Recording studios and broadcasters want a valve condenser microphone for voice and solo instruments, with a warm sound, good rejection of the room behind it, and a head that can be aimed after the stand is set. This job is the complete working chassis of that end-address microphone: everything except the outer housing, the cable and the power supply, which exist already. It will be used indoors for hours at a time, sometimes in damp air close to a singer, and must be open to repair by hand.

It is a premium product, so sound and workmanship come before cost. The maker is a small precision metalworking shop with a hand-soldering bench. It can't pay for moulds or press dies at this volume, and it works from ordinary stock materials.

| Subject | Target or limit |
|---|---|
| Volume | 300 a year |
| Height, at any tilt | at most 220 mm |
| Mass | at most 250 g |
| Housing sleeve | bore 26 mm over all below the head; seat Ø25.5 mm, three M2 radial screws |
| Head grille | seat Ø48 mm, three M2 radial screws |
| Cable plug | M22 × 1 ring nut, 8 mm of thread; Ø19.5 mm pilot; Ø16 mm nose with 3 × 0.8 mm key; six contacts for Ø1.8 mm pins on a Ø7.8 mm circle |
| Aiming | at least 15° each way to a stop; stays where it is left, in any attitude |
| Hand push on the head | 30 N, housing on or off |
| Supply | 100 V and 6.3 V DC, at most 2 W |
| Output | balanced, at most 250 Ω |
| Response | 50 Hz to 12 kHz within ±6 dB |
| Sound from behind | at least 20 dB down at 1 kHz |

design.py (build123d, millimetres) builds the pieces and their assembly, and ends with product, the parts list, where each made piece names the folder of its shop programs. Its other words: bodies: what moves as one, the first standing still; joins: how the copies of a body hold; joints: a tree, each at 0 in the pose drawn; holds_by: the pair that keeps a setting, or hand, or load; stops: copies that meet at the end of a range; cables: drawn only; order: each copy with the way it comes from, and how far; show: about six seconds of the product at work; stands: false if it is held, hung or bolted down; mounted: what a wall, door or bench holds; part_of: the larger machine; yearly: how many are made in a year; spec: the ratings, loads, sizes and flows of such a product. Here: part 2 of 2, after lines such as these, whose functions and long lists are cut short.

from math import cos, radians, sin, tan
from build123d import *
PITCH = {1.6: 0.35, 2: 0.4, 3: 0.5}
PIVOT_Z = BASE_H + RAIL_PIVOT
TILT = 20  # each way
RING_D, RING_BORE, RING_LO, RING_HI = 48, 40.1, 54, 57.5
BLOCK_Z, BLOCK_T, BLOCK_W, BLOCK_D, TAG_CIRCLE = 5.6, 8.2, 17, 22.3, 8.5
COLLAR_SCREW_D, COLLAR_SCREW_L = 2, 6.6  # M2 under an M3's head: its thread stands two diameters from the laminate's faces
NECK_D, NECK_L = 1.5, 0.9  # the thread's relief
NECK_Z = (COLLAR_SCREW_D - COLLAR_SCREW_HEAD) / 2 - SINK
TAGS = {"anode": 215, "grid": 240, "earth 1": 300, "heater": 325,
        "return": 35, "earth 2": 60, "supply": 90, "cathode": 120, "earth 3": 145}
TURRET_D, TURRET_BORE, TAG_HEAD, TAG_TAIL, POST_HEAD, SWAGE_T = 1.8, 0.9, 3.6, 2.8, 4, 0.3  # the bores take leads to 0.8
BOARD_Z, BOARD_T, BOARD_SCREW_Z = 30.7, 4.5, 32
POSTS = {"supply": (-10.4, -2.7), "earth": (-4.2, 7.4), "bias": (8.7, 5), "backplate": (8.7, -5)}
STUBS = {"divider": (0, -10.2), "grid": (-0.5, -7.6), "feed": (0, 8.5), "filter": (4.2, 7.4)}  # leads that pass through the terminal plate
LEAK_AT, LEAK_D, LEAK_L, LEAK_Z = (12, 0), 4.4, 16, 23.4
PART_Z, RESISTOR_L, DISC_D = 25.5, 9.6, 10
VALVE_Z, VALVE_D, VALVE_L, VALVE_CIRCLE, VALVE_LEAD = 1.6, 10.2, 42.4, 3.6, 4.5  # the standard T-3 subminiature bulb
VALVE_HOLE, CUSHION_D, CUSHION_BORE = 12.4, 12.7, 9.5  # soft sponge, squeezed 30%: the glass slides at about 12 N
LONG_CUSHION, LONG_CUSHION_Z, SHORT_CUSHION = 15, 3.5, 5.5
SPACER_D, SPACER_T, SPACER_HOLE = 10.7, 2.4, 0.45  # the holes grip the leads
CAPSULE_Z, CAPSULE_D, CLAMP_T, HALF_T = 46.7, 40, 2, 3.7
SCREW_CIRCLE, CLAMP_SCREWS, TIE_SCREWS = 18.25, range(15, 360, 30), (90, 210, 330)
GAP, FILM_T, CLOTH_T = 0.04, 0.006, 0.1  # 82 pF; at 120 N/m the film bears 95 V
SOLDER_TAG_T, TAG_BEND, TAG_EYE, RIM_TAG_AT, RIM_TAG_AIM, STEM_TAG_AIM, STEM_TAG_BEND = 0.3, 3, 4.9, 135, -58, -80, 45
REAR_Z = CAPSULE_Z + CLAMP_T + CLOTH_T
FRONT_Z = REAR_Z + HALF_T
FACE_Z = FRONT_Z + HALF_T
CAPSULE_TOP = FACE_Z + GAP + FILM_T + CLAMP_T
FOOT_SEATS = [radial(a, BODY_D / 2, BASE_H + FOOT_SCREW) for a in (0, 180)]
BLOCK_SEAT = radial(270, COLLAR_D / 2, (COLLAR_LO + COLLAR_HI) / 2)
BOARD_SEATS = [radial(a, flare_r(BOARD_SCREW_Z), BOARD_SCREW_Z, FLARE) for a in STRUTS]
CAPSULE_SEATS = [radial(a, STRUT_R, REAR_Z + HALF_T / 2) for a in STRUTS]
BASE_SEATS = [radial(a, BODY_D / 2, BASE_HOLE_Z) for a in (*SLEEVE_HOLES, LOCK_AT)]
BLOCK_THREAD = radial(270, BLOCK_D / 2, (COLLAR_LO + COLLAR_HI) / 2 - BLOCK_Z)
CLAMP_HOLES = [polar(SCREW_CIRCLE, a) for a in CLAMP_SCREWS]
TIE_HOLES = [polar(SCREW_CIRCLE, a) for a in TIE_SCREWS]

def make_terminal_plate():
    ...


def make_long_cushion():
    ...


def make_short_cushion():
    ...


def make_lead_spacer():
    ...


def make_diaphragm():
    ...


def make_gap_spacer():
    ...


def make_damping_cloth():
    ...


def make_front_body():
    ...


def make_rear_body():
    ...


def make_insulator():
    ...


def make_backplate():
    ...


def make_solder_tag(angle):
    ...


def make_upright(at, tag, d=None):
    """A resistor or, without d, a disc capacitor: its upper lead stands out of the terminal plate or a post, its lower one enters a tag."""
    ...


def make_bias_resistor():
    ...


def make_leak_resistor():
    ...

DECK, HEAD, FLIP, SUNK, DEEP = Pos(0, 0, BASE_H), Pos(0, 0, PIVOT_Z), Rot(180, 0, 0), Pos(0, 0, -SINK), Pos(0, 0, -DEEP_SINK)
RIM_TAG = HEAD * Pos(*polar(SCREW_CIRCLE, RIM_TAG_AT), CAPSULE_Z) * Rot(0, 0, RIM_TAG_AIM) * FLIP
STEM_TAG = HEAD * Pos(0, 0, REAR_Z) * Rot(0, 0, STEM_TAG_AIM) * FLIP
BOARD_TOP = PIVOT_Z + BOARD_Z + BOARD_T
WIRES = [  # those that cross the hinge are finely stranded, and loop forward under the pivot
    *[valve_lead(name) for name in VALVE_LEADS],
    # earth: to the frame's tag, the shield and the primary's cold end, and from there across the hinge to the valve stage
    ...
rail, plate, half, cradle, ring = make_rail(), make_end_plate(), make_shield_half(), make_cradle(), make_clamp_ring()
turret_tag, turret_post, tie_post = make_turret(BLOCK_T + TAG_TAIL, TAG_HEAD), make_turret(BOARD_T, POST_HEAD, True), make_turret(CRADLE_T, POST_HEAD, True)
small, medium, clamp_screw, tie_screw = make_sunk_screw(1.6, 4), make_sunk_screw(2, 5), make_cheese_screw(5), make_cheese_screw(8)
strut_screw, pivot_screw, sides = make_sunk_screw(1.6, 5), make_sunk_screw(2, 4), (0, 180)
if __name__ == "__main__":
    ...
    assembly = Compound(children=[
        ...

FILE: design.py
        HEAD * Pos(0, 0, VALVE_Z - SPACER_T) * make_lead_spacer(),  # Lead spacer-1
        HEAD * Pos(0, 0, LONG_CUSHION_Z) * make_long_cushion(),  # Long cushion-1
        HEAD * Pos(0, 0, BOARD_Z) * make_short_cushion(),  # Short cushion-1
        HEAD * Pos(0, 0, BOARD_Z) * make_terminal_plate(),  # Terminal plate-1

        *[HEAD * seat * SUNK * Rot(0, 0, 115) * strut_screw for seat in BOARD_SEATS],  # Strut screw
        *[Pos(*at, BOARD_TOP) * turret_post for at in POSTS.values()],  # Turret post
        HEAD * Pos(*POSTS["supply"], PART_Z) * make_upright(POSTS["supply"], "anode", 3),  # Anode resistor-1
        HEAD * Pos(*POSTS["earth"], PART_Z) * make_upright(POSTS["earth"], "cathode", 2.4),  # Cathode resistor-1
        HEAD * Pos(*STUBS["filter"], PART_Z) * make_upright(STUBS["filter"], "earth 2", 3),  # Filter capacitor-1
        HEAD * Pos(*STUBS["feed"], PART_Z) * make_upright(STUBS["feed"], "supply", 2.4),  # Feed resistor-1
        HEAD * Pos(*STUBS["divider"], PART_Z) * make_upright(STUBS["divider"], "earth 1", 2.6),  # Divider resistor-1
        HEAD * Pos(*STUBS["grid"], PART_Z) * make_upright(STUBS["grid"], "grid"),  # Grid capacitor-1
        HEAD * Pos(*LEAK_AT, LEAK_Z) * make_leak_resistor(),  # Leak resistor-1
        Pos(POSTS["bias"][0], 0, BOARD_TOP + POST_HEAD + 1.5) * make_bias_resistor(),  # Bias resistor-1
        *[HEAD * Pos(0, 0, z) * ring for z in (CAPSULE_TOP - CLAMP_T, CAPSULE_Z)],  # Clamp ring
        HEAD * Pos(0, 0, FACE_Z + GAP) * make_diaphragm(),  # Diaphragm-1
        HEAD * Pos(0, 0, FACE_Z) * make_gap_spacer(),  # Gap spacer-1
        HEAD * Pos(0, 0, FRONT_Z) * make_front_body(),  # Front body-1
        HEAD * Pos(0, 0, REAR_Z) * make_insulator(),  # Insulator-1
        HEAD * Pos(0, 0, REAR_Z) * make_backplate(),  # Backplate-1
        HEAD * Pos(0, 0, REAR_Z) * make_rear_body(),  # Rear body-1
        HEAD * Pos(0, 0, REAR_Z - CLOTH_T) * make_damping_cloth(),  # Damping cloth-1
        *[HEAD * Pos(*at, CAPSULE_TOP) * clamp_screw for at in CLAMP_HOLES],  # Clamp screw
        *[HEAD * Pos(*at, CAPSULE_Z) * FLIP * clamp_screw for at, a in zip(CLAMP_HOLES, CLAMP_SCREWS) if a != RIM_TAG_AT],  # Clamp screw
        *[place * Pos(0, 0, SOLDER_TAG_T) * clamp_screw for place in (RIM_TAG, STEM_TAG)],  # Clamp screw
        *[HEAD * Pos(*at, CAPSULE_TOP) * tie_screw for at in TIE_HOLES],  # Tie screw
        RIM_TAG * make_solder_tag(0),  # Rim tag-1
        STEM_TAG * make_solder_tag(STEM_TAG_BEND),  # Stem tag-1
        *[HEAD * seat * SUNK * medium for seat in CAPSULE_SEATS],  # Screw M2
    ])


def copies(name, first, last):
    return [f"{name}-{k}" for k in range(first, last + 1)]


def made(name, material, finish, **more):
    return {name: {"folder": name.lower().replace(" ", "_"), "material": material, "finish": finish, **more}}


def bought(name, what, material, finish, **more):
    return {name: {"bought": what, "material": material, "finish": finish, **more}}


def screw(name, kind, d, length, start=0, note=""):
    thread = {"male": True, "d": d, "pitch": PITCH[d], "from": [0, 0, -start], "to": [0, 0, -length]}
    return bought(name, f"slotted {kind} screw M{d} x {length}{note}", "steel", "zinc steel", threads=[thread])


def collar_thread(male, start, end):
    return [{"male": male, "d": COLLAR_SCREW_D, "pitch": PITCH[COLLAR_SCREW_D], "from": start, "to": end}]


def put(names, way, travel):
    return {"put": names if isinstance(names, list) else [names], "from": list(way), "travel": travel}


def driven(name, first, seats):
    """Screws that go in along the axes of their seats."""
    return [put(f"{name}-{first + k}", Plane(seat).z_dir, 8) for k, seat in enumerate(seats)]


ABOVE, BELOW, RIGHT, LEFT = (0, 0, 1), (0, 0, -1), (1, 0, 0), (-1, 0, 0)
PAINT = "#57524a paint"

TURRET_TAGS = dict(zip(TAGS, copies("Turret tag", 1, len(TAGS))))
UPRIGHTS = {"Grid capacitor-1": "grid", "Divider resistor-1": "earth 1", "Anode resistor-1": "anode",
            "Cathode resistor-1": "cathode", "Feed resistor-1": "supply", "Filter capacitor-1": "earth 2"}

product = {
    "name": "Tube condenser microphone chassis",
    "yearly": 300,
    "pieces": {
        **made("Base", "brass C360", "satin chrome"),
        **made("Insert", "phenolic laminate", "#5a3418 plastic"),
        **made("Contact pin", "brass C360", "silver"),
        **made("Rail", "aluminium 7075-T6", "aluminium"),
        **made("End plate", "aluminium 7075-T6", PAINT),
        **made("Shield half", "steel DC01", "satin nickel"),
        **made("Shield band", "steel DC01", "satin nickel"),
        **made("Cradle", "acrylic", "clear"),
        **made("Pivot nut", "stainless steel 303", "stainless steel"),
        **made("Cage", "aluminium 6061-T6", PAINT),
        **made("Tag block", "phenolic laminate", "#a85a20 plastic",  # electrical grade, varnished against damp after wiring
               threads=collar_thread(False, *[[0, -across / 2, BLOCK_THREAD.position.Z] for across in (BLOCK_D, VALVE_HOLE)])),
        **made("Collar screw", "stainless steel 303", "stainless steel", threads=collar_thread(True, [0, 0, NECK_Z - NECK_L], [0, 0, -COLLAR_SCREW_L])),
        **made("Grid bush", "PTFE", "white plastic"),
        **made("Terminal plate", "PC", "clear"),
        **made("Long cushion", "foam", "black rubber"),  # soft silicone sponge
        **made("Short cushion", "foam", "black rubber"),  # soft silicone sponge
        **made("Lead spacer", "PTFE", "white plastic"),
        **made("Clamp ring", "brass C360", "brass"),
        **made("Diaphragm", "PET", "gold", flexible=True),  # bought gilded on top; stretched on a hoop and cemented to its ring before it is cut
        **made("Gap spacer", "PET", "clear"),
        **made("Damping cloth", "fabric", "#d8d2c0 fabric"),  # polyester acoustic mesh of 95 rayl
        **made("Front body", "brass C360", "brass"),
        **made("Rear body", "brass C360", "brass"),
        **made("Insulator", "acrylic", "clear"),
        **made("Backplate", "brass C360", "brass"),
        **bought("Valve", "subminiature triode T-3, 10.2 x 42, anode 100 V, heater 6.3 V 0.2 A, wire leads", "glass", "#141416 paint", grams=4),
        **bought("Transformer", "uncased audio output transformer 12:1, 26 kohm to 200 ohm", "steel", "steel", grams=30),
        **bought("Coupling capacitor", "metallised paper capacitor 1 uF 10% 160 V, axial, 17 x 42", "aluminium", "#c6c9a0 paint", grams=14),
        **bought("Anode resistor", "resistor 100 kohm 0.5 W", "ceramic", "#8c1420 paint"),
        **bought("Cathode resistor", "resistor 750 ohm 0.25 W", "ceramic", "#8c1420 paint"),
        **bought("Feed resistor", "resistor 1 Mohm 0.25 W", "ceramic", "#4c9a3c paint"),
        **bought("Divider resistor", "resistor 1.5 Mohm 0.25 W", "ceramic", "#4c9a3c paint"),
        **bought("Bias resistor", "resistor 1 Gohm 0.25 W", "ceramic", "#4c9a3c paint"),
        **bought("Leak resistor", "sealed resistor 1 Gohm, 4.4 x 16", "ceramic", "#d8d8dc paint"),
        **bought("Filter capacitor", "axial capacitor 10 nF 160 V", "ceramic", "#d06a14 paint"),
        **bought("Grid capacitor", "ceramic disc capacitor 1 nF 250 V", "ceramic", "#d06a14 paint"),
        **bought("Turret tag", "hollow turret terminal, knurled shank 1.8 x 11, bore 0.9", "brass, tinned", "tinned"),
        **bought("Turret post", "hollow swage turret terminal 1.8, bore 0.9, grips 4.5", "brass, tinned", "tinned", set=True),
        **bought("Tie post", "hollow swage turret terminal 1.8, bore 0.9, grips 2.5", "brass, tinned", "tinned", set=True),
        **bought("Tie pin", "knurled terminal pin 1.2 x 11", "brass, silvered", "silver"),
        **bought("Rim tag", "solder tag M1.6, straight", "brass, tinned", "tinned"),
        **bought("Earth tag", "solder tag M1.6, straight", "brass, tinned", "tinned"),
        **bought("Stem tag", "solder tag M1.6, tail bent up 45 deg", "brass, tinned", "tinned"),
        **bought("Joint sleeve", "insulating sleeving 1.8 x 3.7, 8 long", "silicone", "#d9d0b0 plastic"),
        **bought("Hole liner", "insulating sleeving 1.8 x 2.4, 3 long", "silicone", "black rubber"),
        **bought("Friction washer", "vulcanised fibre washer 3.2 x 6 x 0.5", "vulcanised fibre", "#3a3430 plastic"),
        **bought("Disc spring", "disc spring 6 x 3.2 x 0.3, 119 N", "spring steel 51CrV4", "blackened steel", flexible=True),
        **screw("Pivot screw", "countersunk", 2, 4, 0.9, ", thread lock"),  # medium anaerobic lock, primed, in the nut before it is set: the tilt drags the nut
        **screw("Screw M1.6", "countersunk", 1.6, 4, 0.7),
        **screw("Strut screw", "countersunk", 1.6, 5, 0.7),
        **screw("Screw M2", "countersunk", 2, 5, 0.9, ", class 8.8"),  # the rails' feet need this class
        **screw("Clamp screw", "cheese head", 1.6, 5),
        **screw("Earth screw", "cheese head", 1.6, 3),
        **screw("Tie screw", "cheese head", 1.6, 8),
        "Set screw": {"bought": "ISO4026 M2x5"},
    },
    "bodies": {
        "frame": ["Base-1"],
        "head": ["Cage-1", "Tag block-1", "Collar screw-1", "Grid bush-1", *TURRET_TAGS.values(), "Valve-1", "Lead spacer-1", "Long cushion-1",
                 "Short cushion-1", "Terminal plate-1", *copies("Strut screw", 1, 3), *copies("Turret post", 1, 4), *UPRIGHTS,
                 "Leak resistor-1", "Bias resistor-1", *copies("Clamp ring", 1, 2), "Diaphragm-1", "Gap spacer-1", "Front body-1",
                 "Insulator-1", "Backplate-1", "Rear body-1", "Damping cloth-1", *copies("Clamp screw", 1, 25),
                 *copies("Tie screw", 1, 3), "Rim tag-1", "Stem tag-1", *copies("Screw M2", 3, 5)],
    },
    "joins": [
        *[[f"Contact pin-{k}", other, "press"] for k in range(1, 7) for other in ("Insert-1", f"Joint sleeve-{k}")],
        ["Shield band-1", "Shield half-1", "weld"],  # spot welds
        ["Transformer-1", "Shield half-1", "glue"],  # lacquer
        *[[f"Shield half-{k}", f"End plate-{k}", "glue"] for k in (1, 2)],  # lacquer
        *[[name, cradle, "glue"] for name in ("Coupling capacitor-1", "Rail-1", "Rail-2") for cradle in copies("Cradle", 1, 2)],  # lacquer
        *[[f"Hole liner-{k}", f"End plate-{(k + 1) // 2}", "press"] for k in range(1, 5)],
        ["Tie pin-1", "Cradle-1", "press"],
        *[[f"Tie post-{k}", f"Cradle-{k}", "stake"] for k in (1, 2)],
        *[[name, "Grid bush-1" if at == "grid" else "Tag block-1", "press"] for at, name in TURRET_TAGS.items()],
        *[[name, "Tag block-1", "press"] for name in ("Grid bush-1", "Long cushion-1")],
        *[[name, "Terminal plate-1", "stake"] for name in copies("Turret post", 1, 4)],
        ["Short cushion-1", "Terminal plate-1", "press"],
        *[[name, "Valve-1", "press"] for name in ("Long cushion-1", "Short cushion-1", "Lead spacer-1")],
        *[[name, TURRET_TAGS[at], "solder"] for name, at in UPRIGHTS.items()],
        *[[name, f"Turret post-{k}", "solder"] for name, k in (("Anode resistor-1", 1), ("Cathode resistor-1", 2), ("Bias resistor-1", 3), ("Bias resistor-1", 4))],
        ["Leak resistor-1", "Terminal plate-1", "glue"],
        *[[name, "Insulator-1", "glue"] for name in ("Backplate-1", "Front body-1")],  # the ports are lined up on a pin; the two brass faces are then lapped as one
        ["Clamp ring-1", "Diaphragm-1", "glue"],  # conductive cement: it keeps the film's tension and earths its gold
        ["Damping cloth-1", "Rear body-1", "glue"],  # all round each port
    ],
    "joints": [{"name": "tilt", "type": "hinge", "on": "frame", "moves": "head", "at": [0, 0, PIVOT_Z], "axis": [1, 0, 0],
                "range": [-TILT, TILT], "holds_by": ["Friction washer-1", "Cage-1"]}],
    "stops": [{"joint": "tilt", "at": at, "between": ["Cage-1", "Rail-1"]} for at in (-TILT, TILT)],
    "cables": WIRES,
    "order": [  # wires are soldered as their terminals go in
        {"put": ["Base-1"]},
        {"group": "contacts", "steps": [{"put": ["Insert-1"]}, put(copies("Contact pin", 1, 6), BELOW, 14)]},
        put("@contacts", BELOW, 32),
        *driven("Set screw", 1, BASE_SEATS[-1:]),
        *[put(name, ABOVE, 12) for name in copies("Joint sleeve", 1, 6)], put("Earth tag-1", ABOVE, 8), put("Earth screw-1", ABOVE, 8),
        {"group": "transformer", "steps": [
            {"put": ["Shield half-1"]}, put("Shield band-1", ABOVE, 10), put("Transformer-1", ABOVE, 25), put("Shield half-2", ABOVE, 20),
            put("End plate-1", BELOW, 8), put("End plate-2", ABOVE, 8), put(copies("Hole liner", 1, 2), BELOW, 5), put(copies("Hole liner", 3, 4), ABOVE, 5)]},
        {"group": "upper cradle", "steps": [{"put": ["Cradle-2"]}, put("Tie post-2", ABOVE, 6)]},
        {"group": "capacitor", "steps": [
            {"put": ["Cradle-1"]}, put(["Tie post-1", "Tie pin-1"], BELOW, 12), put("Coupling capacitor-1", ABOVE, 20), put("@upper cradle", ABOVE, 12)]},
        {"group": "ladder", "steps": [
            {"put": ["Rail-1"]}, put("@transformer", LEFT, 10), put(copies("Screw M1.6", 1, 2), RIGHT, 8), put("@capacitor", LEFT, 10),
            put("Rail-2", LEFT, 10), put(copies("Screw M1.6", 3, 4), LEFT, 8)]},
        put("@ladder", ABOVE, 12),
        *driven("Screw M2", 1, FOOT_SEATS),
        put("Cage-1", ABOVE, 10),
        put(copies("Friction washer", 1, 2), BELOW, 7),
        *[put(f"{name}-{k}", way, 5) for k, way in ((1, LEFT), (2, RIGHT)) for name in ("Disc spring", "Pivot nut")],
        put("Pivot screw-1", RIGHT, 6), put("Pivot screw-2", LEFT, 6),
        {"group": "terminals", "steps": [  # the parts hang from the plate; their lower leads are guided into the tags one by one
            {"put": ["Terminal plate-1"]}, put(copies("Turret post", 1, 4), ABOVE, 8), put("Short cushion-1", ABOVE, 8), put("Leak resistor-1", ABOVE, 16),
            *[put(name, BELOW, 14) for name in UPRIGHTS], put("Bias resistor-1", ABOVE, 6)]},
        {"group": "valve", "steps": [{"put": ["Valve-1"]}, put("Long cushion-1", BELOW, 22)]},
        {"group": "valve stage", "steps": [  # built and soldered on the bench, where the valve is held by its flanks
            {"put": ["Tag block-1"]}, put("Grid bush-1", ABOVE, 10), put(list(TURRET_TAGS.values()), ABOVE, 14),
            put("@valve", ABOVE, 22), put("Lead spacer-1", BELOW, 6), put("@terminals", ABOVE, 30)]},
        put("@valve stage", ABOVE, 65),
        *driven("Collar screw", 1, [BLOCK_SEAT]),
        *driven("Strut screw", 1, BOARD_SEATS),
        {"group": "diaphragm", "steps": [{"put": ["Clamp ring-1"]}, put("Diaphragm-1", BELOW, 5)]},
        {"group": "capsule", "steps": [
            {"put": ["Front body-1"]}, put("Insulator-1", BELOW, 6), put("Backplate-1", ABOVE, 10), put("Rear body-1", BELOW, 8),
            put("Gap spacer-1", ABOVE, 5), put("@diaphragm", ABOVE, 5),
            put(copies("Tie screw", 1, 3), ABOVE, 10), put(copies("Clamp screw", 1, 12), ABOVE, 8),
            put("Damping cloth-1", BELOW, 5), put("Clamp ring-2", BELOW, 5), put(["Rim tag-1", "Stem tag-1"], BELOW, 5),
            put(copies("Clamp screw", 13, 25), BELOW, 8)]},
        put("@capsule", ABOVE, 18),
        *driven("Screw M2", 3, CAPSULE_SEATS),
    ],
    "show": [{"move": {"tilt": TILT}, "seconds": 1.5}, {"move": {"tilt": -TILT}, "seconds": 3}, {"move": {"tilt": 0}, "seconds": 1.5}],
    "stands": False,
    "mounted": ["Base-1"],  # a stand mount grips the housing's sleeve, which is screwed to the base
    "part_of": "studio microphone",
    "spec": {"size": [RING_D, RING_D, 188], "grams": 200, "mates": [["Base-1", "M22x1"]], "loads": [{"joint": "tilt", "newtons": 30}],
             "volts": 100, "watts": 1.5, "hot": {"Valve-1": 90}},  # 100 V and 6.3 V, both DC from a separate, fused and isolated supply
}
